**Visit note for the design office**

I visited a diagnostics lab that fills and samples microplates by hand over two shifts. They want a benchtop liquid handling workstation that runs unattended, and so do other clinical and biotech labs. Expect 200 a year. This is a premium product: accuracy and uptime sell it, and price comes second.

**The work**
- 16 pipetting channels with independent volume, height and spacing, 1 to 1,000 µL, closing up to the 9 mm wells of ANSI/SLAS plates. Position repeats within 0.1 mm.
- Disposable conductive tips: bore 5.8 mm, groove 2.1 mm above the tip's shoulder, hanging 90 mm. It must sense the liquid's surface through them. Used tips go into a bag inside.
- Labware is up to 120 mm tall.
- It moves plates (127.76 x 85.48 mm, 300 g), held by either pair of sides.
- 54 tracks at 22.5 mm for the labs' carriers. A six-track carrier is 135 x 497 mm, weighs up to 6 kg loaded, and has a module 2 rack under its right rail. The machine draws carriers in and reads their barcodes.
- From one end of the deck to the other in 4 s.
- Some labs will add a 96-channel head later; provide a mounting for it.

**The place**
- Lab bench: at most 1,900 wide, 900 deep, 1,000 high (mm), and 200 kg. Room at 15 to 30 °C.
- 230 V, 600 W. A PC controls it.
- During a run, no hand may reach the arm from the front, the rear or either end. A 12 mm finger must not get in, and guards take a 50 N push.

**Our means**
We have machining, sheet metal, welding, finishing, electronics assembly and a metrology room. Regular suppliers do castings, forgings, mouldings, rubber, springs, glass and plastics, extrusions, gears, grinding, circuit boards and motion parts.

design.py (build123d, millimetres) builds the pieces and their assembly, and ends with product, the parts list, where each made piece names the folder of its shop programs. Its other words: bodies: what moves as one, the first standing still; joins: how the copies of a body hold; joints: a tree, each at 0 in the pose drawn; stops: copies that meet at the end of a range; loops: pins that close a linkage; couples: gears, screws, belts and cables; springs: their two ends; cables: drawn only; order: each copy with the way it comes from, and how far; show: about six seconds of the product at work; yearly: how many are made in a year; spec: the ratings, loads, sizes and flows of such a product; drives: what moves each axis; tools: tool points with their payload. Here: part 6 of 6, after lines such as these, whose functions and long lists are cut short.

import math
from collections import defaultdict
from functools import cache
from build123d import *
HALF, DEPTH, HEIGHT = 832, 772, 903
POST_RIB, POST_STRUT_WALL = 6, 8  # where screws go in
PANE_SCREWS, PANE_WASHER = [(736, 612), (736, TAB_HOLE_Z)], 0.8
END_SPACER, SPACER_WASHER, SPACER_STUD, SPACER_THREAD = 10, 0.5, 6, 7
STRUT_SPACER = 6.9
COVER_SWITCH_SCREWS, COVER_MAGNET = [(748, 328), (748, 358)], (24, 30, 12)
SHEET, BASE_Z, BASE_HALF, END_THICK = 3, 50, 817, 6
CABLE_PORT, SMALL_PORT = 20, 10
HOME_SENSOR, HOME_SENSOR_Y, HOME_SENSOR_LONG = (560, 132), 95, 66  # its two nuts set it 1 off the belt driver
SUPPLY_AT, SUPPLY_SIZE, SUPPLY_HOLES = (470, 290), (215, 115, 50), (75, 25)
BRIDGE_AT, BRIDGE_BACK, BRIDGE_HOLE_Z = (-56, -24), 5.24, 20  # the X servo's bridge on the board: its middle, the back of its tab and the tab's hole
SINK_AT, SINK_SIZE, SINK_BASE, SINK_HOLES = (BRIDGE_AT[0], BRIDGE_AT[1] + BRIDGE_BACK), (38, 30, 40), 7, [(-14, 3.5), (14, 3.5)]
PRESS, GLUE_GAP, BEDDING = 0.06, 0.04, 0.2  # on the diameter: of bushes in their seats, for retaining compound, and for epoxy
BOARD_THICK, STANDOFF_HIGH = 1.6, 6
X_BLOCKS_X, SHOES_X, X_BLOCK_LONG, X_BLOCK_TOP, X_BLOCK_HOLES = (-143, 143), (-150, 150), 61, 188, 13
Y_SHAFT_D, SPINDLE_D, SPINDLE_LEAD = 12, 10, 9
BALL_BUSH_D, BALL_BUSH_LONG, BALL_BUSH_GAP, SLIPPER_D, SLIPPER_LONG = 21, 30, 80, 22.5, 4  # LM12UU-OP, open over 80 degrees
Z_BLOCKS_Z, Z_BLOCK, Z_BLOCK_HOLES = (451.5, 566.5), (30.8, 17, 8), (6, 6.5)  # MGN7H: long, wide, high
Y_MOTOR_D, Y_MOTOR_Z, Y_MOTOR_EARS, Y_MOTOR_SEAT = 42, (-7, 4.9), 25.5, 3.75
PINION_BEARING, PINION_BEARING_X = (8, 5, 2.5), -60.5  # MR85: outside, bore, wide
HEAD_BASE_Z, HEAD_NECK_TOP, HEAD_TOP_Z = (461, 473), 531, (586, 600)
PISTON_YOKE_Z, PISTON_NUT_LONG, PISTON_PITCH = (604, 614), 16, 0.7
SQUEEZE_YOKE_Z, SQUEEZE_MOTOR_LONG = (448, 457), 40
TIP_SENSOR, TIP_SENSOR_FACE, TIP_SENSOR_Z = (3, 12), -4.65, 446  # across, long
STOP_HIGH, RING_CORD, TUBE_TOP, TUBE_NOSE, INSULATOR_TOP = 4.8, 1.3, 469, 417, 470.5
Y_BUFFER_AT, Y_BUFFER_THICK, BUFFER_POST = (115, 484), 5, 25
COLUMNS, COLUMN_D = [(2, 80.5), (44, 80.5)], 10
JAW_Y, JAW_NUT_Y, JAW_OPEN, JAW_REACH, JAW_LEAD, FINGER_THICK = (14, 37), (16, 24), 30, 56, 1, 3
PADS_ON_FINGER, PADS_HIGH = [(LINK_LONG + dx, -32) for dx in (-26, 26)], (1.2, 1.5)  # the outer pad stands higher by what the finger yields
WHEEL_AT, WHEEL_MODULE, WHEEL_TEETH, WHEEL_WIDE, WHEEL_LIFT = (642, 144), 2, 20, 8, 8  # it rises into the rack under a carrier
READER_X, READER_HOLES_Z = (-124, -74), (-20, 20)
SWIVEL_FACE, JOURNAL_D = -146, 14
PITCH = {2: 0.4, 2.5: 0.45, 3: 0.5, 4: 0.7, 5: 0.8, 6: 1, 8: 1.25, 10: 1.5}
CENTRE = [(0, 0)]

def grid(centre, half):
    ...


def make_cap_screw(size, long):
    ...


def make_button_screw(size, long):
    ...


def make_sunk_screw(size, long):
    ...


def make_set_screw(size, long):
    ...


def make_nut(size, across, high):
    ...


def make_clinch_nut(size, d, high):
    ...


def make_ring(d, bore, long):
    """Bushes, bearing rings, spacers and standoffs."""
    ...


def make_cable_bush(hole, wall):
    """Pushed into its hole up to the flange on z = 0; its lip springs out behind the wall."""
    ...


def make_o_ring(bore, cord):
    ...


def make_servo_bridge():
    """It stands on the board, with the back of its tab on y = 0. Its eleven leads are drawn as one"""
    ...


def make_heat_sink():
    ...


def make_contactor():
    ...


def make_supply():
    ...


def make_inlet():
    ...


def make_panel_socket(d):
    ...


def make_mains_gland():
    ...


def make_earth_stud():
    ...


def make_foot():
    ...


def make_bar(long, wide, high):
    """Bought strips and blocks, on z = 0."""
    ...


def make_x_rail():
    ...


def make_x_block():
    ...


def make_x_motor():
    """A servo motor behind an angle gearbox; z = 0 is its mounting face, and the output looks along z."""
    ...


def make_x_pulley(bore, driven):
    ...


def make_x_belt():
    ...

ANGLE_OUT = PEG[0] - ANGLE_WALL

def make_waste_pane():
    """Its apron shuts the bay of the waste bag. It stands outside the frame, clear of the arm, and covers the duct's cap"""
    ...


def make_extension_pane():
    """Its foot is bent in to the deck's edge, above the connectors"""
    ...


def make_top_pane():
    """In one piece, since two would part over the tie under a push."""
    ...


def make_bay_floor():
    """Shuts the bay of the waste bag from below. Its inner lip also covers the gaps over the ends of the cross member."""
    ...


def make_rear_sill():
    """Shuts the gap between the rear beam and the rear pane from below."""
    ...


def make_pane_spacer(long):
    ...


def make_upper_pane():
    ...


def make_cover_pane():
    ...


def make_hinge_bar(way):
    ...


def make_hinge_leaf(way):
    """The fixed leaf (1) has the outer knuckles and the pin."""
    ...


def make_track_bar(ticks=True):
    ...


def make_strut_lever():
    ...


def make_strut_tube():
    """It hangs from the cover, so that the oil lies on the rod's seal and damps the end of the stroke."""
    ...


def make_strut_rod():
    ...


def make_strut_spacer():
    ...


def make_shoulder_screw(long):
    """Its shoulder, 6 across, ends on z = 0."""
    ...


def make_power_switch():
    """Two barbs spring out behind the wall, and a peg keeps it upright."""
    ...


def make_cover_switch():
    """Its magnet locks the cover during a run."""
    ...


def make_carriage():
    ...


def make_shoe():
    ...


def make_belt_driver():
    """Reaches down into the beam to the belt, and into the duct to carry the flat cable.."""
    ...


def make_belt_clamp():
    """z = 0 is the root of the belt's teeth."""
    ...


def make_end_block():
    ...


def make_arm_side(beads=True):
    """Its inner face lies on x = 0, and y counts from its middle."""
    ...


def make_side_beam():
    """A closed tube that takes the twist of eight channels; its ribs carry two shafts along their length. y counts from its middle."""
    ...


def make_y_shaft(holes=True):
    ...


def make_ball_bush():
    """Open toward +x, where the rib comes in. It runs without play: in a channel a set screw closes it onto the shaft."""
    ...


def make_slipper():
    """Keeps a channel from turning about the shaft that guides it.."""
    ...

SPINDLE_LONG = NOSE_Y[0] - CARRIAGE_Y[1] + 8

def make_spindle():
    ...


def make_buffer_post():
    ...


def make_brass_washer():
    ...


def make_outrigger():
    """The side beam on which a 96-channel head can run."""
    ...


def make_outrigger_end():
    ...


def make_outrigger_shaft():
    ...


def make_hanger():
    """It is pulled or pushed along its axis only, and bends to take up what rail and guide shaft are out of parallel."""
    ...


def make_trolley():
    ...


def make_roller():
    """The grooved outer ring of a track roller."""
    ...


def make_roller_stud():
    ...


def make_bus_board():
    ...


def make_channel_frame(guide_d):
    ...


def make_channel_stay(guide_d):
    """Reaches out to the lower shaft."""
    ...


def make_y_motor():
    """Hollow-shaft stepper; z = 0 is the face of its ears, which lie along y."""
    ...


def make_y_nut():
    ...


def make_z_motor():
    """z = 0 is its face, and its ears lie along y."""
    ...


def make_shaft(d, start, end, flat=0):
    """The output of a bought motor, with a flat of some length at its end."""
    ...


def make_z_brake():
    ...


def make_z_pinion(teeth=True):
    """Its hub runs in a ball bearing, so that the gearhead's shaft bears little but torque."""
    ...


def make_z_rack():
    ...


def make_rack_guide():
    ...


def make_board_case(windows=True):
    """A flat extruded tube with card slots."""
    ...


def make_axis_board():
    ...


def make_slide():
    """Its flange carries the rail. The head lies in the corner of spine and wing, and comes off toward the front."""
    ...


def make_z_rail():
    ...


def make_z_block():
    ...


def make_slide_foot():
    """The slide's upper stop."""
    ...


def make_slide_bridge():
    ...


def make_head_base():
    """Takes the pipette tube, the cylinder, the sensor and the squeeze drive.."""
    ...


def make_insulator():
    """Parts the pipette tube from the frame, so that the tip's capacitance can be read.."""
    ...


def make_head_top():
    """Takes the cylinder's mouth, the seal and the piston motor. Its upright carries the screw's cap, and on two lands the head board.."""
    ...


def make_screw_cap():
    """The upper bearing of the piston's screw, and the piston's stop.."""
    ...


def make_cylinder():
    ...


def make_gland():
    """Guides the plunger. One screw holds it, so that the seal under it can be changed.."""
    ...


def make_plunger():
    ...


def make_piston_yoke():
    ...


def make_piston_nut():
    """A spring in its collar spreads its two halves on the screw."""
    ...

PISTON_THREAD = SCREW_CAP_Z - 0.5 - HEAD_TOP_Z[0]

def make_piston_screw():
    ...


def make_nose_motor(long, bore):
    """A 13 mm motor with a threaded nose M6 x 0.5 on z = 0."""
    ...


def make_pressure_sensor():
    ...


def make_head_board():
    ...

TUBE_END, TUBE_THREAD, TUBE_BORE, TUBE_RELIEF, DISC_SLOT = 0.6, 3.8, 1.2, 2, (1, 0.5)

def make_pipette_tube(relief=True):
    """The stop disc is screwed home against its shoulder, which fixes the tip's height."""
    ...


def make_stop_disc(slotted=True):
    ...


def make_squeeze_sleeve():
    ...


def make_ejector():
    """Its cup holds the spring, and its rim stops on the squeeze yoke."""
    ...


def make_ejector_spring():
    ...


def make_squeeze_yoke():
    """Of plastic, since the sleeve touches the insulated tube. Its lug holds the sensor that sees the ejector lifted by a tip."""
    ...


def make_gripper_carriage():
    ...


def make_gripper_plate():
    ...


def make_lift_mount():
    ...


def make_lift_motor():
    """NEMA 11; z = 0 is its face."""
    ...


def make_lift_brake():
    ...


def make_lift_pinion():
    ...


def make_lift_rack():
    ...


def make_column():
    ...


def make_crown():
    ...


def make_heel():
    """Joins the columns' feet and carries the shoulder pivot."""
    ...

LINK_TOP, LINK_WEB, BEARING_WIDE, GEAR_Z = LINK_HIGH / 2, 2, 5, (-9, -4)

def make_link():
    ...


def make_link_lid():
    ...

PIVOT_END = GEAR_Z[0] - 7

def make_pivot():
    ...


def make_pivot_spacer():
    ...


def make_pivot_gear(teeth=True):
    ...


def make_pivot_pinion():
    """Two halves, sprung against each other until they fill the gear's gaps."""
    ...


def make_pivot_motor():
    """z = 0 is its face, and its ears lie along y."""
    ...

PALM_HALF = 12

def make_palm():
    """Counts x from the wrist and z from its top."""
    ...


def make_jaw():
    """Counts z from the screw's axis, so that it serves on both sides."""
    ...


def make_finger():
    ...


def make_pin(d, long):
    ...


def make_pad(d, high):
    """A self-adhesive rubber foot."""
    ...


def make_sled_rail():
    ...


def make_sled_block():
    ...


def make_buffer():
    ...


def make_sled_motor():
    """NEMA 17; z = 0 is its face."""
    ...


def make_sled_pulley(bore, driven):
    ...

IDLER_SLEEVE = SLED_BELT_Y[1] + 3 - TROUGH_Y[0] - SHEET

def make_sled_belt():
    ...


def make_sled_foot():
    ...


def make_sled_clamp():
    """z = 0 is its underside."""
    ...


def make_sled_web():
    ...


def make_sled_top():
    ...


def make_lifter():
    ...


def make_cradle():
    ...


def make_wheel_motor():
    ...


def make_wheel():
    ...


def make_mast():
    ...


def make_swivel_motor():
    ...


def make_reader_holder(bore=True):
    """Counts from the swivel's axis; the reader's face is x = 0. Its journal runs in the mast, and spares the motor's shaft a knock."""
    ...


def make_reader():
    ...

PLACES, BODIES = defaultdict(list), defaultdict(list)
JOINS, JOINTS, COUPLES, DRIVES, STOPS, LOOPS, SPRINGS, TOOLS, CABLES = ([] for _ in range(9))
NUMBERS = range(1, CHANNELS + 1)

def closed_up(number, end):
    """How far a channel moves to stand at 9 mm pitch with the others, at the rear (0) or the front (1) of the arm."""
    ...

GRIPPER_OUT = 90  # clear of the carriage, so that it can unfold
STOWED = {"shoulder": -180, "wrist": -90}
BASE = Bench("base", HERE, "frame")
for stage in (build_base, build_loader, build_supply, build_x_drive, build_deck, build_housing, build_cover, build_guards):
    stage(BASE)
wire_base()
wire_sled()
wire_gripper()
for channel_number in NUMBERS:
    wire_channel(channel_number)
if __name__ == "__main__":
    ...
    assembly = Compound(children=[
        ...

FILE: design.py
        *[place * make_waste_pane() for place in PLACES["Waste pane"]],  # Waste pane
        *[place * make_extension_pane() for place in PLACES["Extension pane"]],  # Extension pane
        *[place * make_top_pane() for place in PLACES["Top pane"]],  # Top pane
        *[place * make_bay_floor() for place in PLACES["Bay floor"]],  # Bay floor
        *[place * make_rear_sill() for place in PLACES["Rear sill"]],  # Rear sill
        *[place * make_upper_pane() for place in PLACES["Upper pane"]],  # Upper pane
        *[place * make_cover_pane() for place in PLACES["Cover pane"]],  # Cover pane
        *[place * make_hinge_bar(1) for place in PLACES["Upper hinge bar"]],  # Upper hinge bar
        *[place * make_hinge_bar(-1) for place in PLACES["Lower hinge bar"]],  # Lower hinge bar
        *[place * make_track_bar() for place in PLACES["Track bar"]],  # Track bar
        *[place * make_strut_lever() for place in PLACES["Strut lever"]],  # Strut lever
        *[place * make_carriage() for place in PLACES["Carriage"]],  # Carriage
        *[place * make_shoe() for place in PLACES["Shoe"]],  # Shoe
        *[place * make_belt_driver() for place in PLACES["Belt driver"]],  # Belt driver
        *[place * make_belt_clamp() for place in PLACES["Belt clamp"]],  # Belt clamp
        *[place * make_end_block() for place in PLACES["End block"]],  # End block
        *[place * make_arm_side() for place in PLACES["Arm side"]],  # Arm side
        *[place * make_side_beam() for place in PLACES["Side beam"]],  # Side beam
        *[place * make_y_shaft() for place in PLACES["Y shaft"]],  # Y shaft
        *[place * make_brass_washer() for place in PLACES["Brass washer"]],  # Brass washer
        *[place * make_outrigger() for place in PLACES["Outrigger"]],  # Outrigger
        *[place * make_outrigger_end() for place in PLACES["Outrigger end"]],  # Outrigger end
        *[place * make_outrigger_shaft() for place in PLACES["Outrigger shaft"]],  # Outrigger shaft
        *[place * make_hanger() for place in PLACES["Hanger"]],  # Hanger
        *[place * make_trolley() for place in PLACES["Trolley"]],  # Trolley
        *[place * make_bus_board() for place in PLACES["Bus board"]],  # Bus board
        *[place * make_channel_frame(BALL_BUSH_D) for place in PLACES["Channel frame A"]],  # Channel frame A
        *[place * make_channel_frame(SLIPPER_D) for place in PLACES["Channel frame B"]],  # Channel frame B
        *[place * make_channel_stay(SLIPPER_D) for place in PLACES["Channel stay A"]],  # Channel stay A
        *[place * make_channel_stay(BALL_BUSH_D) for place in PLACES["Channel stay B"]],  # Channel stay B
        *[place * make_slipper() for place in PLACES["Slipper"]],  # Slipper
        *[place * make_z_pinion() for place in PLACES["Z pinion"]],  # Z pinion
        *[place * make_z_rack() for place in PLACES["Z rack"]],  # Z rack
        *[place * make_rack_guide() for place in PLACES["Rack guide"]],  # Rack guide
        *[place * make_board_case() for place in PLACES["Board case"]],  # Board case
        *[place * make_axis_board() for place in PLACES["Axis board"]],  # Axis board
        *[place * make_slide() for place in PLACES["Slide"]],  # Slide
        *[place * make_slide_foot() for place in PLACES["Slide foot"]],  # Slide foot
        *[place * make_slide_bridge() for place in PLACES["Slide bridge"]],  # Slide bridge
        *[place * make_head_base() for place in PLACES["Head base"]],  # Head base
        *[place * make_insulator() for place in PLACES["Insulator"]],  # Insulator
        *[place * make_head_top() for place in PLACES["Head top"]],  # Head top
        *[place * make_screw_cap() for place in PLACES["Screw cap"]],  # Screw cap
        *[place * make_cylinder() for place in PLACES["Cylinder"]],  # Cylinder
        *[place * make_gland() for place in PLACES["Gland"]],  # Gland
        *[place * make_plunger() for place in PLACES["Plunger"]],  # Plunger
        *[place * make_piston_yoke() for place in PLACES["Piston yoke"]],  # Piston yoke
        *[place * make_head_board() for place in PLACES["Head board"]],  # Head board
        *[place * make_pipette_tube() for place in PLACES["Pipette tube"]],  # Pipette tube
        *[place * make_stop_disc() for place in PLACES["Stop disc"]],  # Stop disc
        *[place * make_squeeze_sleeve() for place in PLACES["Squeeze sleeve"]],  # Squeeze sleeve
        *[place * make_ejector() for place in PLACES["Ejector"]],  # Ejector
        *[place * make_ejector_spring() for place in PLACES["Ejector spring"]],  # Ejector spring
        *[place * make_squeeze_yoke() for place in PLACES["Squeeze yoke"]],  # Squeeze yoke
        *[place * make_gripper_carriage() for place in PLACES["Gripper carriage"]],  # Gripper carriage
        *[place * make_gripper_plate() for place in PLACES["Gripper plate"]],  # Gripper plate
        *[place * make_lift_mount() for place in PLACES["Lift mount"]],  # Lift mount
        *[place * make_lift_pinion() for place in PLACES["Lift pinion"]],  # Lift pinion
        *[place * make_lift_rack() for place in PLACES["Lift rack"]],  # Lift rack
        *[place * make_column() for place in PLACES["Column"]],  # Column
        *[place * make_crown() for place in PLACES["Crown"]],  # Crown
        *[place * make_heel() for place in PLACES["Heel"]],  # Heel
        *[place * make_link() for place in PLACES["Link"]],  # Link
        *[place * make_link_lid() for place in PLACES["Link lid"]],  # Link lid
        *[place * make_pivot() for place in PLACES["Pivot"]],  # Pivot
        *[place * make_pivot_spacer() for place in PLACES["Pivot spacer"]],  # Pivot spacer
        *[place * make_pivot_gear() for place in PLACES["Pivot gear"]],  # Pivot gear
        *[place * make_palm() for place in PLACES["Palm"]],  # Palm
        *[place * make_jaw() for place in PLACES["Jaw"]],  # Jaw
        *[place * make_finger() for place in PLACES["Finger"]],  # Finger
        *[place * make_sled_foot() for place in PLACES["Sled foot"]],  # Sled foot
        *[place * make_sled_clamp() for place in PLACES["Sled clamp"]],  # Sled clamp
        *[place * make_sled_web() for place in PLACES["Sled web"]],  # Sled web
        *[place * make_sled_top() for place in PLACES["Sled top"]],  # Sled top
        *[place * make_cradle() for place in PLACES["Cradle"]],  # Cradle
        *[place * make_wheel() for place in PLACES["Wheel"]],  # Wheel
        *[place * make_mast() for place in PLACES["Mast"]],  # Mast
        *[place * make_reader_holder() for place in PLACES["Reader holder"]],  # Reader holder

        *[place * make_foot() for place in PLACES["Foot"]],  # Foot
        *[place * make_nut(10, 16, 8.4) for place in PLACES["Nut M10"]],  # Nut M10
        *[place * make_nut(6, 10, 5.2) for place in PLACES["Nut M6"]],  # Nut M6
        *[place * make_nut(4, 7, 3.2) for place in PLACES["Nut M4"]],  # Nut M4
        *[place * make_nut(12, 18, 6) for place in PLACES["Pivot nut"]],  # Pivot nut
        *[place * make_ring(4.2, 3, STANDOFF_HIGH) for place in PLACES["Standoff"]],  # Standoff
        *[place * make_earth_stud() for place in PLACES["Earth stud"]],  # Earth stud
        *[place * make_supply() for place in PLACES["Supply"]],  # Supply
        *[place * make_servo_bridge() for place in PLACES["Servo bridge"]],  # Servo bridge
        *[place * make_heat_sink() for place in PLACES["Heat sink"]],  # Heat sink
        *[place * make_contactor() for place in PLACES["Contactor"]],  # Contactor
        *[place * make_inlet() for place in PLACES["Mains inlet"]],  # Mains inlet
        *[place * make_panel_socket(16) for place in PLACES["Accessory socket"]],  # Accessory socket
        *[place * make_panel_socket(22) for place in PLACES["USB socket"]],  # USB socket
        *[place * make_nut(16, 19, 3) for place in PLACES["Socket nut"]],  # Socket nut
        *[place * make_nut(22, 25, 3) for place in PLACES["USB nut"]],  # USB nut
        *[place * make_clinch_nut(3, 6.3, 1.5) for place in PLACES["Clinch nut M3"]],  # Clinch nut M3
        *[place * make_clinch_nut(4, 7.9, 2) for place in PLACES["Clinch nut M4"]],  # Clinch nut M4
        *[place * make_clinch_nut(5, 8.7, 2) for place in PLACES["Clinch nut M5"]],  # Clinch nut M5
        *[place * make_mains_gland() for place in PLACES["Mains gland"]],  # Mains gland
        *[place * make_nut(16, 22, 5) for place in PLACES["Gland nut"]],  # Gland nut
        *[place * make_cable_bush(CABLE_PORT, SHEET) for place in PLACES["Cable bush"]],  # Cable bush
        *[place * make_cable_bush(CABLE_PORT, SHEET + POST_RIB) for place in PLACES["Deep cable bush"]],  # Deep cable bush
        *[place * make_cable_bush(SMALL_PORT, POST_STRUT_WALL) for place in PLACES["Small deep cable bush"]],  # Small deep cable bush
        *[place * make_cable_bush(SMALL_PORT, 4) for place in PLACES["Small cable bush"]],  # Small cable bush
        *[place * make_nut(8, 13, 4) for place in PLACES["Sensor nut"]],  # Sensor nut
        *[place * make_ring(3 + PRESS, 1.8, 16) for place in PLACES["Board pin"]],  # Board pin
        *[place * make_x_rail() for place in PLACES["X rail"]],  # X rail
        *[place * make_x_block() for place in PLACES["X block"]],  # X block
        *[place * make_pad(10, Y_BUFFER_THICK) for place in PLACES["Y buffer"]],  # Y buffer
        *[place * make_buffer_post() for place in PLACES["Buffer post"]],  # Buffer post
        *[place * make_pin(4, 12) for place in PLACES["Driver pin"]],  # Driver pin
        *[place * make_ring(8, 5, 2) for place in PLACES["Jaw stop"]],  # Jaw stop
        *[place * make_x_motor() for place in PLACES["X motor"]],  # X motor
        *[place * make_shaft(10, 30, 88, 22) for place in PLACES["X motor shaft"]],  # X motor shaft
        *[place * make_x_pulley(10, True) for place in PLACES["X pulley"]],  # X pulley
        *[place * make_x_pulley(18.1, False) for place in PLACES["X idler"]],  # X idler
        *[place * make_ring(18, 12.02, 19) for place in PLACES["X idler sleeve"]],  # X idler sleeve
        *[place * make_x_belt() for place in PLACES["X belt"]],  # X belt
        *[place * make_pin(8, HOME_SENSOR_LONG) for place in PLACES["Home sensor"]],  # Home sensor
        *[place * make_bar(605, 12, 1.6) for place in PLACES["Carrier sensors"]],  # Carrier sensors
        *[place * make_bar(1230, 10, 2) for place in PLACES["Track lamps"]],  # Track lamps
        *[place * make_power_switch() for place in PLACES["Power switch"]],  # Power switch
        *[place * make_cover_switch() for place in PLACES["Cover switch"]],  # Cover switch
        *[place * make_bar(*COVER_MAGNET) for place in PLACES["Cover magnet"]],  # Cover magnet
        *[place * make_hinge_leaf(1) for place in PLACES["Fixed leaf"]],  # Fixed leaf
        *[place * make_hinge_leaf(-1) for place in PLACES["Moving leaf"]],  # Moving leaf
        *[place * make_strut_tube() for place in PLACES["Strut tube"]],  # Strut tube
        *[place * make_strut_rod() for place in PLACES["Strut rod"]],  # Strut rod
        *[place * make_shoulder_screw(9.2) for place in PLACES["Strut screw"]],  # Strut screw
        *[place * make_strut_spacer() for place in PLACES["Strut spacer"]],  # Strut spacer
        *[place * make_pad(10, 5) for place in PLACES["Cover buffer"]],  # Cover buffer
        *[place * make_ring(9, 4.3, PANE_WASHER) for place in PLACES["Pane washer"]],  # Pane washer
        *[place * make_pane_spacer(ANGLE_OUT) for place in PLACES["Rear spacer"]],  # Rear spacer
        *[place * make_pane_spacer(END_SPACER) for place in PLACES["End spacer"]],  # End spacer
        *[place * make_ring(8, 4.3, SPACER_WASHER) for place in PLACES["Spacer washer"]],  # Spacer washer
        *[place * make_roller() for place in PLACES["Roller outer ring"]],  # Roller outer ring
        *[place * make_roller_stud() for place in PLACES["Roller inner ring"]],  # Roller inner ring
        *[place * make_spindle() for place in PLACES["Spindle"]],  # Spindle
        *[place * make_ball_bush() for place in PLACES["Ball bush"]],  # Ball bush
        *[place * make_ring(JOURNAL_D + 2 + PRESS, JOURNAL_D, 10) for place in PLACES["Journal bush"]],  # Journal bush
        *[place * make_ring(COLUMN_D + 2 + PRESS, COLUMN_D, 12) for place in PLACES["Column bush"]],  # Column bush
        *[place * make_z_rail() for place in PLACES["Z rail"]],  # Z rail
        *[place * make_z_block() for place in PLACES["Z block"]],  # Z block
        *[place * make_y_motor() for place in PLACES["Y motor"]],  # Y motor
        *[place * make_y_nut() for place in PLACES["Y nut"]],  # Y nut
        *[place * make_z_motor() for place in PLACES["Z motor"]],  # Z motor
        *[place * make_shaft(3, -10, 20, 8) for place in PLACES["Z motor shaft"]],  # Z motor shaft
        *[place * make_z_brake() for place in PLACES["Z brake"]],  # Z brake
        *[place * make_ring(PINION_BEARING[0], 6.4, PINION_BEARING[2]) for place in PLACES["Pinion bearing outer ring"]],  # Pinion bearing outer ring
        *[place * make_ring(6.2, *PINION_BEARING[1:]) for place in PLACES["Pinion bearing inner ring"]],  # Pinion bearing inner ring
        *[place * make_nose_motor(54, 4.1) for place in PLACES["Piston motor"]],  # Piston motor
        *[place * make_piston_screw() for place in PLACES["Piston screw"]],  # Piston screw
        *[place * make_piston_nut() for place in PLACES["Piston nut"]],  # Piston nut
        *[place * make_nose_motor(SQUEEZE_MOTOR_LONG, 3.1) for place in PLACES["Squeeze motor"]],  # Squeeze motor
        *[place * make_shaft(3, -11, HEAD_BASE_Z[1] - SQUEEZE_YOKE_Z[0]) for place in PLACES["Squeeze rod"]],  # Squeeze rod
        *[place * make_pressure_sensor() for place in PLACES["Pressure sensor"]],  # Pressure sensor
        *[place * make_pin(*TIP_SENSOR) for place in PLACES["Tip sensor"]],  # Tip sensor
        *[place * make_o_ring(4.5, 1) for place in PLACES["Piston seal"]],  # Piston seal
        *[place * make_o_ring(3, RING_CORD) for place in PLACES["Tip O-ring"]],  # Tip O-ring
        *[place * make_lift_motor() for place in PLACES["Lift motor"]],  # Lift motor
        *[place * make_shaft(6, -92, 20, 8) for place in PLACES["Lift motor shaft"]],  # Lift motor shaft
        *[place * make_lift_brake() for place in PLACES["Lift brake"]],  # Lift brake
        *[place * make_ring(21, 15.5, BEARING_WIDE) for place in PLACES["Bearing outer ring"]],  # Bearing outer ring
        *[place * make_ring(14.9, 12, BEARING_WIDE) for place in PLACES["Bearing inner ring"]],  # Bearing inner ring
        *[place * make_pivot_motor() for place in PLACES["Pivot motor"]],  # Pivot motor
        *[place * make_shaft(4, -10, 11, 5) for place in PLACES["Pivot motor shaft"]],  # Pivot motor shaft
        *[place * make_pivot_pinion() for place in PLACES["Pivot pinion"]],  # Pivot pinion
        *[place * make_ring(20, 5.1, 2 * PALM_HALF) for place in PLACES["Jaw motor"]],  # Jaw motor
        *[place * make_pin(5, 2 * JAW_REACH) for place in PLACES["Jaw screw"]],  # Jaw screw
        *[place * make_ring(10.09, 5, JAW_NUT_Y[1] - JAW_NUT_Y[0]) for place in PLACES["Right-hand nut"]],  # Right-hand nut
        *[place * make_ring(10.09, 5, JAW_NUT_Y[1] - JAW_NUT_Y[0]) for place in PLACES["Left-hand nut"]],  # Left-hand nut
        *[place * make_pin(6, 2 * JAW_REACH) for place in PLACES["Jaw rod"]],  # Jaw rod
        *[place * make_pad(8, PADS_HIGH[0]) for place in PLACES["Finger pad"]],  # Finger pad
        *[place * make_pad(8, PADS_HIGH[1]) for place in PLACES["Outer finger pad"]],  # Outer finger pad
        *[place * make_sled_rail() for place in PLACES["Sled rail"]],  # Sled rail
        *[place * make_sled_block() for place in PLACES["Sled block"]],  # Sled block
        *[place * make_buffer() for place in PLACES["Buffer"]],  # Buffer
        *[place * make_sled_motor() for place in PLACES["Sled motor"]],  # Sled motor
        *[place * make_shaft(5, -20, 21, 9.5) for place in PLACES["Sled motor shaft"]],  # Sled motor shaft
        *[place * make_sled_pulley(5, True) for place in PLACES["Sled pulley"]],  # Sled pulley
        *[place * make_sled_pulley(8.1, False) for place in PLACES["Sled idler"]],  # Sled idler
        *[place * make_ring(8, 5.1, IDLER_SLEEVE) for place in PLACES["Sled idler sleeve"]],  # Sled idler sleeve
        *[place * make_sled_belt() for place in PLACES["Sled belt"]],  # Sled belt
        *[place * make_pin(6, 60) for place in PLACES["Lift pin"]],  # Lift pin
        *[place * make_lifter() for place in PLACES["Lifter"]],  # Lifter
        *[place * make_shaft(4, 6, 36) for place in PLACES["Lifter rod"]],  # Lifter rod
        *[place * make_wheel_motor() for place in PLACES["Wheel motor"]],  # Wheel motor
        *[place * make_shaft(4, -12, 16, 8) for place in PLACES["Wheel motor shaft"]],  # Wheel motor shaft
        *[place * make_ring(6, 3.2, 3) for place in PLACES["Board spacer"]],  # Board spacer
        *[place * make_swivel_motor() for place in PLACES["Swivel motor"]],  # Swivel motor
        *[place * make_shaft(3, -10, 10, 10) for place in PLACES["Swivel motor shaft"]],  # Swivel motor shaft
        *[place * make_reader() for place in PLACES["Reader"]],  # Reader
        *[place * make_button_screw(3, 5) for place in PLACES["Button screw M3x5"]],  # Button screw M3x5
        *[place * make_button_screw(3, 6) for place in PLACES["Button screw M3x6"]],  # Button screw M3x6
        *[place * make_button_screw(3, 8) for place in PLACES["Button screw M3x8"]],  # Button screw M3x8
        *[place * make_button_screw(3, 10) for place in PLACES["Button screw M3x10"]],  # Button screw M3x10
        *[place * make_button_screw(3, 12) for place in PLACES["Button screw M3x12"]],  # Button screw M3x12
        *[place * make_button_screw(4, 6) for place in PLACES["Button screw M4x6"]],  # Button screw M4x6
        *[place * make_button_screw(4, 8) for place in PLACES["Button screw M4x8"]],  # Button screw M4x8
        *[place * make_button_screw(4, 10) for place in PLACES["Button screw M4x10"]],  # Button screw M4x10
        *[place * make_button_screw(4, 12) for place in PLACES["Button screw M4x12"]],  # Button screw M4x12
        *[place * make_button_screw(4, 14) for place in PLACES["Button screw M4x14"]],  # Button screw M4x14
        *[place * make_button_screw(4, 16) for place in PLACES["Button screw M4x16"]],  # Button screw M4x16
        *[place * make_button_screw(5, 10) for place in PLACES["Button screw M5x10"]],  # Button screw M5x10
        *[place * make_button_screw(5, 12) for place in PLACES["Button screw M5x12"]],  # Button screw M5x12
        *[place * make_button_screw(6, 12) for place in PLACES["Button screw M6x12"]],  # Button screw M6x12
        *[place * make_button_screw(6, 16) for place in PLACES["Button screw M6x16"]],  # Button screw M6x16
        *[place * make_cap_screw(2, 5) for place in PLACES["Cap screw M2x5"]],  # Cap screw M2x5
        *[place * make_cap_screw(2, 6) for place in PLACES["Cap screw M2x6"]],  # Cap screw M2x6
        *[place * make_cap_screw(2, 8) for place in PLACES["Cap screw M2x8"]],  # Cap screw M2x8
        *[place * make_cap_screw(2.5, 12) for place in PLACES["Cap screw M2.5x12"]],  # Cap screw M2.5x12
        *[place * make_cap_screw(3, 5) for place in PLACES["Cap screw M3x5"]],  # Cap screw M3x5
        *[place * make_cap_screw(3, 6) for place in PLACES["Cap screw M3x6"]],  # Cap screw M3x6
        *[place * make_cap_screw(3, 8) for place in PLACES["Cap screw M3x8"]],  # Cap screw M3x8
        *[place * make_cap_screw(3, 10) for place in PLACES["Cap screw M3x10"]],  # Cap screw M3x10
        *[place * make_cap_screw(3, 12) for place in PLACES["Cap screw M3x12"]],  # Cap screw M3x12
        *[place * make_cap_screw(3, 16) for place in PLACES["Cap screw M3x16"]],  # Cap screw M3x16
        *[place * make_cap_screw(3, 20) for place in PLACES["Cap screw M3x20"]],  # Cap screw M3x20
        *[place * make_cap_screw(3, 30) for place in PLACES["Cap screw M3x30"]],  # Cap screw M3x30
        *[place * make_cap_screw(4, 12) for place in PLACES["Cap screw M4x12"]],  # Cap screw M4x12
        *[place * make_cap_screw(4, 16) for place in PLACES["Cap screw M4x16"]],  # Cap screw M4x16
        *[place * make_cap_screw(4, 20) for place in PLACES["Cap screw M4x20"]],  # Cap screw M4x20
        *[place * make_cap_screw(4, 25) for place in PLACES["Cap screw M4x25"]],  # Cap screw M4x25
        *[place * make_cap_screw(4, 30) for place in PLACES["Cap screw M4x30"]],  # Cap screw M4x30
        *[place * make_cap_screw(4, 40) for place in PLACES["Cap screw M4x40"]],  # Cap screw M4x40
        *[place * make_cap_screw(5, 8) for place in PLACES["Cap screw M5x8"]],  # Cap screw M5x8
        *[place * make_cap_screw(5, 12) for place in PLACES["Cap screw M5x12"]],  # Cap screw M5x12
        *[place * make_cap_screw(5, 16) for place in PLACES["Cap screw M5x16"]],  # Cap screw M5x16
        *[place * make_cap_screw(5, 25) for place in PLACES["Cap screw M5x25"]],  # Cap screw M5x25
        *[place * make_set_screw(3, 5) for place in PLACES["Set screw M3x5"]],  # Set screw M3x5
        *[place * make_set_screw(4, 5) for place in PLACES["Set screw M4x5"]],  # Set screw M4x5
        *[place * make_sunk_screw(3, 8) for place in PLACES["Sunk screw M3x8"]],  # Sunk screw M3x8
        *[place * make_sunk_screw(3, 10) for place in PLACES["Sunk screw M3x10"]],  # Sunk screw M3x10
        *[place * make_sunk_screw(3, 12) for place in PLACES["Sunk screw M3x12"]],  # Sunk screw M3x12
        *[place * make_sunk_screw(4, 8) for place in PLACES["Sunk screw M4x8"]],  # Sunk screw M4x8
        *[place * make_sunk_screw(4, 12) for place in PLACES["Sunk screw M4x12"]],  # Sunk screw M4x12
        *[place * make_sunk_screw(4, 14) for place in PLACES["Sunk screw M4x14"]],  # Sunk screw M4x14
        *[place * make_sunk_screw(4, 16) for place in PLACES["Sunk screw M4x16"]],  # Sunk screw M4x16
        *[place * make_sunk_screw(4, 20) for place in PLACES["Sunk screw M4x20"]],  # Sunk screw M4x20
        *[place * make_sunk_screw(5, 16) for place in PLACES["Sunk screw M5x16"]],  # Sunk screw M5x16
        *[place * make_sunk_screw(6, 16) for place in PLACES["Sunk screw M6x16"]],  # Sunk screw M6x16
    ])


def thread(is_male, size, start, end, spots, pitch):
    return [{"male": is_male, "d": size, "pitch": pitch or PITCH[size], "from": [*s, start], "to": [*s, end]} for s in spots]


def male(size, start, end, pitch=None):
    return thread(True, size, start, end, CENTRE, pitch)


def female(size, start, end, spots=CENTRE, pitch=None):
    return thread(False, size, start, end, spots, pitch)


def made(folder, material, finish, threads=None):
    return {"folder": folder, "material": material, "finish": finish, **({"threads": threads} if threads else {})}


def bought(name, finish, grams, threads=None):
    return {"bought": name, "finish": finish, "grams": grams, **({"threads": threads} if threads else {})}


SCREW_STANDARDS = {"Cap screw": "ISO4762", "Button screw": "ISO7380", "Sunk screw": "ISO10642", "Set screw": "ISO4026"}
PIECES = {
    "Rear beam": made("rear_beam", "mild steel S235", "black paint"),
    "Rail bed": made("rail_bed", "mild steel S235", "black paint"),
    "Beam end": made("beam_end", "mild steel S235", "black paint"),
    "Motor plate": made("motor_plate", "mild steel S235", "black paint"),
    "Belt guard": made("belt_guard", "mild steel S235", "black paint"),
    "Front trough": made("front_trough", "mild steel S235", "black paint"),
    "Trough end": made("trough_end", "mild steel S235", "black paint"),
    "Trough lid": made("trough_lid", "steel DC01", "black paint"),
    "Waste cross member": made("waste_cross_member", "mild steel S235", "black paint"),
    "Cross member": made("cross_member", "mild steel S235", "black paint"),
    "Connector panel": made("connector_panel", "mild steel S235", "black paint"),
    "Tray": made("tray", "galvanised steel DX51D", "zinc steel"),
    "Master board": made("master_board", "FR4", "green plastic"),
    "Pane pad": made("pane_pad", "aluminium 6063-T6", "black anodised"),
    "Shelf lug": made("shelf_lug", "aluminium 6061-T6", "black anodised"),
    "Waste deck": made("waste_deck", "stainless steel 304", "stainless steel"),
    "Deck": made("deck", "stainless steel 304", "stainless steel"),
    "Deck guide": made("deck_guide", "acetal (POM)", "black plastic"),
    "Loader guide": made("loader_guide", "acetal (POM)", "black plastic"),
    "Waste duct": made("waste_duct", "stainless steel 304", "stainless steel"),
    "Duct": made("duct", "stainless steel 304", "stainless steel"),
    "Duct cap": made("duct_cap", "stainless steel 304", "stainless steel"),
    "Carrier stop": made("carrier_stop", "aluminium 5052-H32", "black anodised"),
    "Waste block": made("waste_block", "aluminium 6061-T6", "#b3a48e anodised"),
    "Needle rack": made("needle_rack", "aluminium 6061-T6", "aluminium"),
    "Idler axle": made("idler_axle", "stainless steel 303", "stainless steel"),
    "Axle cap": made("axle_cap", "stainless steel 303", "stainless steel"),
    "Short spacer": made("short_spacer", "aluminium 6061-T6", "aluminium"),
    "Long spacer": made("long_spacer", "aluminium 6061-T6", "aluminium"),
    "Rear rail": made("rear_rail", "aluminium 6063-T6", "#c4c7d0 paint"),
    "Front rail": made("front_rail", "aluminium 6063-T6", "#c4c7d0 paint"),
    "Side rail": made("side_rail", "aluminium 6063-T6", "#c4c7d0 paint"),
    "Extension side rail": made("extension_side_rail", "aluminium 6063-T6", "#c4c7d0 paint"),
    "Corner": made("corner", "aluminium A356", "#c4c7d0 paint"),
    "Pane clip": made("pane_clip", "aluminium 6063-T6", "black anodised"),
    "Short clip": made("short_clip", "aluminium 6063-T6", "black anodised"),
    "Pane tab": made("pane_tab", "aluminium 6063-T6", "black anodised"),
    "Pane holder": made("pane_holder", "aluminium 6063-T6", "black anodised"),
    "Extension holder": made("extension_holder", "aluminium 6063-T6", "black anodised"),
    "Tie": made("tie", "aluminium 5052-H32", "#c4c7d0 paint"),
    "Rear post": made("rear_post", "mild steel S235", "zinc steel"),
    "Post bracket": made("post_bracket", "mild steel S235", "black paint"),
    "Strut post": made("strut_post", "aluminium 6063-T6", "#c4c7d0 paint"),
    "Switch post": made("switch_post", "aluminium 6063-T6", "#c4c7d0 paint"),
    "Extension back": made("extension_back", "aluminium 6063-T6", "black anodised"),
    "Extension front": made("extension_front", "aluminium 6063-T6", "#c4c7d0 paint"),
    "Extension bar": made("extension_bar", "aluminium 6063-T6", "#c4c7d0 paint"),
    "Pane stop": made("pane_stop", "stainless steel 304", "stainless steel"),
    "Brace": made("brace", "stainless steel 304", "stainless steel"),
    "Guide shaft": made("guide_shaft", "hardened shaft steel", "steel"),
    "Rear pane": made("rear_pane", "acrylic", "#b4bed2 clear"),
    "Waste pane": made("waste_pane", "aluminium 5052-H32", "#c4c7d0 paint"),
    "Extension pane": made("extension_pane", "aluminium 5052-H32", "#c4c7d0 paint"),
    "Top pane": made("top_pane", "acrylic", "#b4bed2 clear"),
    "Bay floor": made("bay_floor", "aluminium 5052-H32", "aluminium"),
    "Rear sill": made("rear_sill", "aluminium 5052-H32", "aluminium"),
    "Upper pane": made("upper_pane", "acrylic", "#4a5578 clear"),
    "Cover pane": made("cover_pane", "acrylic", "#4a5578 clear"),
    "Upper hinge bar": made("upper_hinge_bar", "aluminium 6063-T6", "black anodised"),
    "Lower hinge bar": made("lower_hinge_bar", "aluminium 6063-T6", "black anodised"),
    "Track bar": made("track_bar", "aluminium 6063-T6", "black anodised"),
    "Strut lever": made("strut_lever", "aluminium 6063-T6", "black anodised"),
    "Carriage": made("carriage", "aluminium 6061-T6", "black anodised"),
    "Shoe": made("shoe", "aluminium 6061-T6", "aluminium"),
    "Belt driver": made("belt_driver", "aluminium 6061-T6", "black anodised"),
    "Belt clamp": made("belt_clamp", "aluminium 6061-T6", "aluminium"),
    "End block": made("end_block", "aluminium 6061-T6", "black anodised"),
    "Arm side": made("arm_side", "steel DC01", "black paint"),
    "Side beam": made("side_beam", "aluminium 6063-T6", "black anodised"),
    "Y shaft": made("y_shaft", "hardened shaft steel", "steel"),
    "Brass washer": made("brass_washer", "brass C360", "brass"),
    "Outrigger": made("outrigger", "aluminium 6063-T6", "black anodised"),
    "Outrigger end": made("outrigger_end", "aluminium 5052-H32", "black anodised"),
    "Outrigger shaft": made("outrigger_shaft", "hardened shaft steel", "steel"),
    "Hanger": made("hanger", "aluminium 6063-T6", "black anodised"),
    "Trolley": made("trolley", "brass C360", "brass"),
    "Bus board": made("bus_board", "FR4", "green plastic"),
    "Channel frame A": made("channel_frame_a", "aluminium 6061-T6", "black anodised"),
    "Channel frame B": made("channel_frame_b", "aluminium 6061-T6", "black anodised"),
    "Channel stay A": made("channel_stay_a", "aluminium 5052-H32", "aluminium"),
    "Channel stay B": made("channel_stay_b", "aluminium 5052-H32", "aluminium"),
    "Slipper": made("slipper", "phosphor bronze", "bronze"),
    "Z pinion": made("z_pinion", "stainless steel 303", "stainless steel"),
    "Z rack": made("z_rack", "brass C360", "brass"),
    "Rack guide": made("rack_guide", "brass C360", "brass"),
    "Board case": made("board_case", "aluminium 6063-T6", "black anodised"),
    "Axis board": made("axis_board", "FR4", "green plastic"),
    "Slide": made("slide", "aluminium 6063-T6", "black anodised"),
    "Slide foot": made("slide_foot", "aluminium 6063-T6", "black anodised"),
    "Slide bridge": made("slide_bridge", "aluminium 6061-T6", "black anodised"),
    "Head base": made("head_base", "aluminium 6061-T6", "black anodised"),
    "Insulator": made("insulator", "PBT-GF30", "#c9b99a plastic"),
    "Head top": made("head_top", "aluminium 6061-T6", "black anodised"),
    "Screw cap": made("screw_cap", "acetal (POM)", "black plastic"),
    "Cylinder": made("cylinder", "stainless steel 304", "stainless steel"),
    "Gland": made("gland", "phosphor bronze", "bronze"),
    "Plunger": made("plunger", "stainless steel 316", "stainless steel"),
    "Piston yoke": made("piston_yoke", "brass C360", "brass"),
    "Head board": made("head_board", "FR4", "green plastic"),
    "Pipette tube": made("pipette_tube", "stainless steel 316", "stainless steel", male(2.5, TUBE_END, TUBE_THREAD, pitch=0.35)),
    "Stop disc": made("stop_disc", "stainless steel 303", "stainless steel", female(2.5, 0, STOP_HIGH, pitch=0.35)),
    "Squeeze sleeve": made("squeeze_sleeve", "stainless steel 303", "stainless steel"),
    "Ejector": made("ejector", "stainless steel 303", "stainless steel"),
    "Ejector spring": made("ejector_spring", "stainless steel 301", "stainless steel"),
    "Squeeze yoke": made("squeeze_yoke", "PBT-GF30", "black plastic"),
    "Gripper carriage": made("gripper_carriage", "aluminium 6061-T6", "black anodised"),
    "Gripper plate": made("gripper_plate", "aluminium 5052-H32", "black anodised"),
    "Lift mount": made("lift_mount", "aluminium 6061-T6", "black anodised"),
    "Lift pinion": made("lift_pinion", "steel C45", "blackened steel"),
    "Lift rack": made("lift_rack", "brass C360", "brass"),
    "Column": made("column", "hardened shaft steel", "steel"),
    "Crown": made("crown", "aluminium 6061-T6", "black anodised"),
    "Heel": made("heel", "aluminium 6061-T6", "black anodised"),
    "Link": made("link", "aluminium 6061-T6", "black anodised"),
    "Link lid": made("link_lid", "aluminium 5052-H32", "black anodised"),
    "Pivot": made("pivot", "stainless steel 303", "stainless steel", male(12, PIVOT_END, GEAR_Z[0] + 1, pitch=1)),
    "Pivot spacer": made("pivot_spacer", "stainless steel 304", "stainless steel"),
    "Pivot gear": made("pivot_gear", "brass C360", "brass"),
    "Palm": made("palm", "aluminium 6061-T6", "black anodised"),
    "Jaw": made("jaw", "acetal (POM)", "black plastic"),
    "Finger": made("finger", "stainless steel 304", "stainless steel"),
    "Sled foot": made("sled_foot", "aluminium 6061-T6", "black anodised"),
    "Sled clamp": made("sled_clamp", "aluminium 6061-T6", "aluminium"),
    "Sled web": made("sled_web", "aluminium 6061-T6", "black anodised"),
    "Sled top": made("sled_top", "aluminium 5052-H32", "black anodised"),
    "Cradle": made("cradle", "acetal (POM)", "black plastic"),
    "Wheel": made("wheel", "stainless steel 303", "stainless steel"),
    "Mast": made("mast", "aluminium 6061-T6", "black anodised"),
    "Reader holder": made("reader_holder", "aluminium 6061-T6", "black anodised"),
    "Foot": bought("levelling foot M10 x 50, base 38", "stainless steel", 90, male(10, 16, 66)),
    "Nut M10": {"bought": "ISO4032 M10"},
    "Nut M6": {"bought": "ISO4032 M6"},
    "Nut M4": {"bought": "ISO4032 M4"},
    "Pivot nut": {"bought": "ISO4035 M12x1"},
    "Standoff": {"bought": "STANDOFF M3x6"},
    "Earth stud": {"bought": "STUD M4x12"},
    "Supply": bought("enclosed power supply 115/230 V to 41 V 600 W, with fan", "aluminium", 1500, female(4, 0, 6, grid((0, 0), SUPPLY_HOLES))),
    "Servo bridge": bought("H-bridge LMD18200T, 55 V 3 A, 6 A peak", "black plastic", 4),
    "Heat sink": bought("extruded heat sink 38 x 30 x 40, 5 K/W, tapped M3", "black anodised", 55, female(3, 0, 10, SINK_HOLES) + [{"male": False, "d": 3, "pitch": 0.5, "from": [0, 0, BRIDGE_HOLE_Z], "to": [0, SINK_BASE, BRIDGE_HOLE_Z]}]),
    "Contactor": bought("DC contactor with arc blow-out, breaks 80 V 30 A, mirror contact, coil 36 to 48 V 2.4 W", "black plastic", 120),
    "Mains inlet": bought("mains inlet IEC 60320 C14 with filter and fuse 6.3 A", "black plastic", 60),
    "Accessory socket": bought("round panel socket M16 x 1, 4 poles, 41 V 4 A", "nickel", 15, male(16, 0, -14, pitch=1)),
    "USB socket": bought("USB-B panel socket M22 x 1", "nickel", 20, male(22, 0, -14, pitch=1)),
    "Socket nut": bought("panel nut M16 x 1", "nickel", 2, female(16, 0, 3, pitch=1)),
    "USB nut": bought("panel nut M22 x 1", "nickel", 3, female(22, 0, 3, pitch=1)),
    "Clinch nut M3": {"bought": "CLINCH M3"},
    "Clinch nut M4": {"bought": "CLINCH M4"},
    "Clinch nut M5": {"bought": "CLINCH M5"},
    "Mains gland": {"bought": "GLAND M16"},
    "Gland nut": bought("lock nut M16 x 1.5 for a cable gland", "grey plastic", 2, female(16, 0, 5, pitch=1.5)),
    "Cable bush": {"bought": "grommet for a hole of 20 in a wall of 3", "material": "rubber", "finish": "black rubber", "grams": 1},
    "Deep cable bush": {"bought": "grommet for a hole of 20 in a wall of 9", "material": "rubber", "finish": "black rubber", "grams": 1},
    "Small deep cable bush": {"bought": "grommet for a hole of 10 in a wall of 8", "material": "rubber", "finish": "black rubber", "grams": 0.4},
    "Small cable bush": {"bought": "grommet for a hole of 10 in a wall of 4", "material": "rubber", "finish": "black rubber", "grams": 0.3},
    "Sensor nut": {"bought": "ISO4035 M8x1"},
    "Board pin": bought("spring pin ISO 8752 3 x 16", "stainless steel", 0.5),
    "X rail": bought("profile rail size 15, 1620 long, with two blocks", "blackened steel", 2350),
    "X block": bought("profile rail size 15, 1620 long, with two blocks", "steel", 180, female(4, 28, 22.5, grid((0, 0), (X_BLOCK_HOLES, X_BLOCK_HOLES)))),
    "Y buffer": {"bought": "FOOT 10x5"},
    "Buffer post": bought("hexagon spacer M4 x 25, male and female", "nickel", 8, male(4, 0, -6) + female(4, BUFFER_POST, BUFFER_POST - 8)),
    "Driver pin": {"bought": "ISO2338 4x12"},
    "Jaw stop": bought("push-on retaining clip 5 x 8 x 2", "steel", 0.5),
    "X motor": bought("DC servo gear motor 36 V 100 W, 3000 rpm, angle gearbox 10:1, encoder", "black paint", 1500, female(5, 0, 10, grid((0, 0), (18, 18)))),
    "X motor shaft": bought("DC servo gear motor 36 V 100 W, 3000 rpm, angle gearbox 10:1, encoder", "steel", 40),
    "X pulley": bought("toothed pulley HTD 5M 20 teeth, bore 10 with flat", "aluminium", 40),
    "X idler": bought("idler pulley HTD 5M 20 teeth on two ball bearings", "aluminium", 45),
    "X idler sleeve": bought("idler pulley HTD 5M 20 teeth on two ball bearings", "steel", 20),
    "X belt": {"bought": "open toothed belt HTD 5M, 15 wide, cut to 3150", "material": "rubber", "finish": "black rubber", "grams": 190},
    "Home sensor": bought("inductive home sensor M8 for all metals, range 2, NPN, 10 to 55 V", "nickel", 25, male(8, 0, HOME_SENSOR_LONG, pitch=1)),
    "Carrier sensors": bought("strip of 27 Hall sensors at 22.5 mm, 5 V", "green plastic", 25),
    "Track lamps": bought("addressable LED strip, 54 lamps at 22.5 mm, 5 V 3 W", "white plastic", 30),
    "Power switch": bought("snap-in rocker switch, two poles, 250 V 10 A, lit", "#1f7a3a plastic", 10),
    "Cover switch": bought("coded safety switch with guard-locking magnet 100 N, two channels 48 V 0.5 A", "black plastic", 180),
    "Cover magnet": bought("coded armature for the safety switch", "black plastic", 40),
    "Fixed leaf": bought("plastic hinge 58 x 60 with steel pin", "black plastic", 22),
    "Moving leaf": bought("plastic hinge 58 x 60 with steel pin", "black plastic", 14),
    "Strut tube": bought("gas strut 15/6, stroke 80, 200 N, oil-damped both ways, with eyes", "black paint", 70),
    "Strut rod": bought("gas strut 15/6, stroke 80, 200 N, oil-damped both ways, with eyes", "chrome", 45),
    "Strut screw": bought("shoulder screw 6 x 9, M5", "steel", 5, male(5, 0, -8)),
    "Strut spacer": bought("hexagon thread adapter M8 to M5, 13 x 7", "zinc steel", 9, male(8, 0, -8) + female(5, STRUT_SPACER, -3)),
    "Cover buffer": {"bought": "FOOT 10x5"},
    "Pane washer": {"bought": "NYLON M4"},
    "Rear spacer": bought("hexagon spacer M4 x 9, male and female", "zinc steel", 3, male(4, 0, -SPACER_STUD) + female(4, ANGLE_OUT, ANGLE_OUT - SPACER_THREAD)),
    "End spacer": bought("hexagon spacer M4 x 10, male and female", "zinc steel", 3, male(4, 0, -SPACER_STUD) + female(4, END_SPACER, END_SPACER - SPACER_THREAD)),
    "Spacer washer": bought("small washer ISO 7092 for M4, 4.3 x 8 x 0.5", "zinc steel", 0.14),
    "Roller outer ring": bought("stud-type track roller 18 x 8 with U-groove for a shaft of 12, M5", "steel", 8),
    "Roller inner ring": bought("stud-type track roller 18 x 8 with U-groove for a shaft of 12, M5", "steel", 6, male(5, 0, -8)),
    "Spindle": bought("lead screw 10 x 9, three starts, with machined ends M6", "stainless steel", 340, male(6, 0, -12) + male(SPINDLE_D, 0, SPINDLE_LONG, pitch=SPINDLE_LEAD / 3) + male(6, SPINDLE_LONG, SPINDLE_LONG + 13)),
    "Ball bush": bought("open, adjustable linear ball bearing LM12UU-OP, 12 x 21 x 30", "steel", 32),
    "Journal bush": bought("polymer plain bearing 14 x 16 x 10", "#d9c77a plastic", 0.7),
    "Column bush": bought("polymer plain bearing 10 x 12 x 12", "#d9c77a plastic", 0.6),
    "Z rail": bought("miniature profile rail MGN7, 385 long, with two preloaded blocks MGN7H", "steel", 85),
    "Z block": bought("miniature profile rail MGN7, 385 long, with two preloaded blocks MGN7H", "steel", 15, female(2, Z_BLOCK[2], Z_BLOCK[2] - 2.5, grid((0, 0), Z_BLOCK_HOLES[::-1]))),
    "Y motor": bought("hollow-shaft stepper motor 42 x 12, 1.2 A, 55 mN m, anti-backlash lead screw nut as rotor, index sensor", "steel", 70),
    "Y nut": bought("hollow-shaft stepper motor 42 x 12, 1.2 A, 55 mN m, anti-backlash lead screw nut as rotor, index sensor", "brass", 18, female(SPINDLE_D, *Y_MOTOR_Z, pitch=SPINDLE_LEAD / 3)),
    "Z motor": bought("DC gear motor 16 mm 9 V 8 W, planetary 29:1, with encoder and power-off brake", "dark grey paint", 58),
    "Z motor shaft": bought("DC gear motor 16 mm 9 V 8 W, planetary 29:1, with encoder and power-off brake", "steel", 2),
    "Z brake": bought("DC gear motor 16 mm 9 V 8 W, planetary 29:1, with encoder and power-off brake", "aluminium", 18),
    "Pinion bearing outer ring": bought("ball bearing MR85ZZ, 5 x 8 x 2.5", "steel", 0.2),
    "Pinion bearing inner ring": bought("ball bearing MR85ZZ, 5 x 8 x 2.5", "steel", 0.2),
    "Piston motor": bought("DC gear motor 13 mm 9 V 2.5 W, planetary 4:1, with encoder and ground lead screw 4 x 0.7", "steel", 35, male(6, 0, 6, pitch=0.5)),
    "Piston screw": bought("DC gear motor 13 mm 9 V 2.5 W, planetary 4:1, with encoder and ground lead screw 4 x 0.7", "stainless steel", 11, male(4, 8, PISTON_THREAD)),
    "Piston nut": bought("anti-backlash lead screw nut 4 x 0.7, self-lubricating, spring preload 30 N", "black plastic", 1, female(4, 0, PISTON_NUT_LONG)),
    "Squeeze motor": bought("geared DC linear actuator 13 mm 9 V 1.5 W, thrust 70 N, peak 85 N, stroke 2 mm, with encoder", "steel", 26, male(6, 0, 6, pitch=0.5)),
    "Squeeze rod": bought("geared DC linear actuator 13 mm 9 V 1.5 W, thrust 70 N, peak 85 N, stroke 2 mm, with encoder", "stainless steel", 2, male(3, 15, HEAD_BASE_Z[1] - SQUEEZE_YOKE_Z[0])),
    "Pressure sensor": bought("bridge pressure sensor 100 mbar, port M3, 5 V", "nickel", 3, male(3, 0, 3.5)),
    "Tip sensor": bought("inductive proximity switch 3 x 12, range 0.8, NPN, 5 V", "nickel", 0.5),
    "Piston seal": {"bought": "ORING 4.5x1"},
    "Tip O-ring": {"bought": "ORING 3x1.3"},
    "Lift motor": bought("geared servo motor NEMA 11, 9 V 10 W, planetary 51:1, encoder, rear shaft", "aluminium", 170, female(2.5, 0, -6, [(-11.5, -11.5), (-11.5, 11.5)])),
    "Lift motor shaft": bought("geared servo motor NEMA 11, 9 V 10 W, planetary 51:1, encoder, rear shaft", "steel", 25),
    "Lift brake": bought("power-off brake 24 mm 9 V 3 W, 50 mN m, on a foot", "aluminium", 80),
    "Bearing outer ring": {"bought": "BEARING 6801"},
    "Bearing inner ring": {"bought": "BEARING 6801"},
    "Pivot motor": bought("flat DC motor 25 mm 9 V 3 W with backlash-free gearhead, 0.55 N m, 31 rpm, absolute encoder on the output", "steel", 42),

    "Pivot motor shaft": bought("flat DC motor 25 mm 9 V 3 W with backlash-free gearhead, 0.55 N m, 31 rpm, absolute encoder on the output", "steel", 2),
    "Pivot pinion": bought("anti-backlash spur pinion, module 1, 17 teeth, bore 4 with flat", "stainless steel", 9),
    "Jaw motor": bought("DC gear motor 20 mm 9 V 2 W, 600 rpm, with encoder and left- and right-hand lead screw 5 x 1", "steel", 35),
    "Jaw screw": bought("DC gear motor 20 mm 9 V 2 W, 600 rpm, with encoder and left- and right-hand lead screw 5 x 1", "stainless steel", 17, male(5, JAW_REACH + PALM_HALF, 2 * JAW_REACH, pitch=JAW_LEAD) + male(5, 0, JAW_REACH - PALM_HALF, pitch=JAW_LEAD)),
    "Right-hand nut": bought("knurled lead screw nut 5 x 1, right hand", "brass", 5, female(5, 0, 8, pitch=JAW_LEAD)),
    "Left-hand nut": bought("knurled lead screw nut 5 x 1, left hand", "brass", 5, female(5, 0, 8, pitch=JAW_LEAD)),
    "Jaw rod": bought("hardened and ground pin 6 x 112", "steel", 25),
    "Finger pad": {"bought": "FOOT 8x1.2"},
    "Outer finger pad": {"bought": "FOOT 8x1.5"},
    "Sled rail": bought("miniature profile rail size 12, 1245 long, with block", "steel", 810),
    "Sled block": bought("miniature profile rail size 12, 1245 long, with block", "steel", 54, female(3, 13, 8.5, grid((0, 0), (10, 10)))),
    "Buffer": bought("rubber buffer 10 x 10 with stud M4", "black rubber", 3, male(4, 0, -6)),
    "Sled motor": bought("stepper motor NEMA 17, 1.2 A, 0.42 N m, home sensor", "black paint", 280, female(3, 0, -5, grid((0, 0), (15.5, 15.5)))),
    "Sled motor shaft": bought("stepper motor NEMA 17, 1.2 A, 0.42 N m, home sensor", "steel", 7),
    "Sled pulley": bought("toothed pulley GT2 20 teeth, bore 5 with flat", "aluminium", 5),
    "Sled idler": bought("idler pulley GT2 20 teeth with ball bearing and spacer sleeve", "aluminium", 4),
    "Sled idler sleeve": bought("idler pulley GT2 20 teeth with ball bearing and spacer sleeve", "steel", 4),
    "Sled belt": {"bought": "open toothed belt GT2, 6 wide, cut to 2650", "material": "rubber", "finish": "black rubber", "grams": 25},
    "Lift pin": {"bought": "ISO2338 6x60"},
    "Lifter": bought("captive linear stepper actuator 20 mm 9 V 0.4 A, thrust 45 N, stroke 12 mm", "steel", 45),
    "Lifter rod": bought("captive linear stepper actuator 20 mm 9 V 0.4 A, thrust 45 N, stroke 12 mm", "stainless steel", 3, male(4, 27, 36)),
    "Wheel motor": bought("geared stepper motor 22 mm 9 V 0.8 A, 30 mN m, planetary 50:1", "steel", 110, female(2, 0, -5, [(0, -8.5), (0, 8.5)])),
    "Wheel motor shaft": bought("geared stepper motor 22 mm 9 V 0.8 A, 30 mN m, planetary 50:1", "steel", 3),
    "Board spacer": bought("nylon spacer 3.2 x 6 x 3", "white plastic", 0.1),
    "Swivel motor": bought("geared stepper motor 16 mm 9 V 0.3 A, 50:1, home sensor", "steel", 30),
    "Swivel motor shaft": bought("geared stepper motor 16 mm 9 V 0.3 A, 50:1, home sensor", "steel", 1),
    "Reader": bought("laser barcode reader 5 V 2 W", "#b3261e paint", 120, [{"male": False, "d": 3, "pitch": 0.5, "from": [0, 0, z], "to": [6, 0, z]} for z in READER_HOLES_Z]),
    **{name: {"bought": f"{SCREW_STANDARDS[kind]} M{size}", "finish": "stainless steel"} for name in PLACES for kind, _, size in [name.partition(" M")] if kind in SCREW_STANDARDS},
    "Cap screw M4x25": {"bought": "ISO4762 M4x25", "finish": "blackened steel"},
}

product = {
    "name": "Liquid handling workstation",
    "yearly": 200,
    "pieces": PIECES,
    "bodies": dict(BODIES),
    # Glue is epoxy at shafts, ball bushes and the air path, retaining compound at hubs, and adhesive film under strips and pads.
    # The screws that ride on arm, gripper and sled are set with threadlocker, and not listed one by one
    "joins": JOINS,
    "joints": JOINTS,
    "stops": STOPS,
    "loops": LOOPS,
    "couples": COUPLES,
    "springs": SPRINGS,
    "drives": DRIVES,
    "tools": TOOLS,
    # Mains, 115 or 230 V, 600 VA: inlet with filter and 6.3 A fuse, two-pole rocker switch, supply, which the controller holds to 12 A. The cable to the switch leaves through a gland.
    # The earth core ends on its own stud in the tray. From a second stud, leads bond supply, connector panel, rear beam and trough; the rest is screwed to these on masked faces.
    # Drives, 41 V, within these 12 A: from the supply through two DC contactors in series to the master board. Each channel of the cover switch holds one in: an open cover cuts all drives.
    #   They close onto 47 ohms, which a relay bridges once the capacitors are charged; their mirror contacts are read before each start. The controller keeps the cover
    #   locked in a run, and frees it only after it has braked the arm.
    # Logic, 41 V, always on: one fuse of 1 A for the master board's 5 V, 3 A (controller, USB, carrier sensors, track lamps), the lock and the contactors' coils;
    #   another for the 5 V, 0.5 A of each axis board (controller, encoders, sensors, reader), so that no position is lost while the cover is open.
    # X servo, 3 A and 6 A peak, and its encoder: LMD18200 on its heat sink, round cable through the rear beam. The home sensor has a cable of its own.
    # Sled stepper, 1.2 A, and its home sensor: DRV8461 chopper on the master board, round cable under the deck.
    # Arm, 9.3 A behind a fuse of 10 A on 13 ways, logic and CAN: flat cable in the duct to the bus board, which fuses one flat cable to each axis board at 2 A.
    #   A like cable, fused at 2 A, rolls in the trough to the sled.
    # 9 V, 5 A, from a converter on each axis board, whose four DRV8833 (1.5 A, 2 A peak) drive:
    #   in a channel the Y stepper (1.2 A, with its index sensor), the Z motor with its brake and encoder, and by the head's flat cable the piston and squeeze motors;
    #     the same cable brings back their encoders, the tip sensor, and pressure, temperature and level sensing from the head board, whose shielded lead ends on the pipette tube;
    #   in the gripper the Y stepper, the lift motor and its brake, and through the hollow pivots the shoulder, wrist and jaw motors with their encoders;
    #   on the sled the wheel, lifter and swivel steppers, beside the reader's supply and serial line.
    # Slides without a home sensor find their zero against a stop, at low current. Connectors on the cables' ends are not drawn
    "cables": CABLES,
    "order": BASE.steps,
    "show": [
        {"move": {"arm": 620, **{f"channel {k}": closed_up(k, 0) + 240 for k in NUMBERS}, "gripper": GRIPPER_OUT, "sled": 400, "reader": 90}, "seconds": 1.2},
        {"move": STOWED, "seconds": 0.7},
        {"move": {**{f"head {k}": -190 for k in NUMBERS}, "gripper": 0, "wheel lift": WHEEL_LIFT}, "seconds": 0.8},
        {"move": {**{f"squeeze {k}": -0.9 for k in NUMBERS}, **{f"piston {k}": 60 for k in NUMBERS}, "wheel": 360}, "seconds": 0.7},
        {"move": {**{f"head {k}": 0 for k in NUMBERS}, "wheel lift": 0}, "seconds": 0.7},
        {"move": {"arm": 1000, **{f"channel {k}": closed_up(k, 1) for k in NUMBERS}, "gripper": 200, "sled": -300, "reader": 0}, "seconds": 1},
        {"move": {"shoulder": -90, "wrist": -180, "gripper lift": -120, "jaws": JAW_OPEN}, "seconds": 1.1},
        {"move": {"jaws": 6}, "seconds": 0.4},
    ],
    "spec": {
        "grams": 191000,
        "size": [None, None, HEIGHT],
        "volts": 230,
        "watts": 600,
    },
}
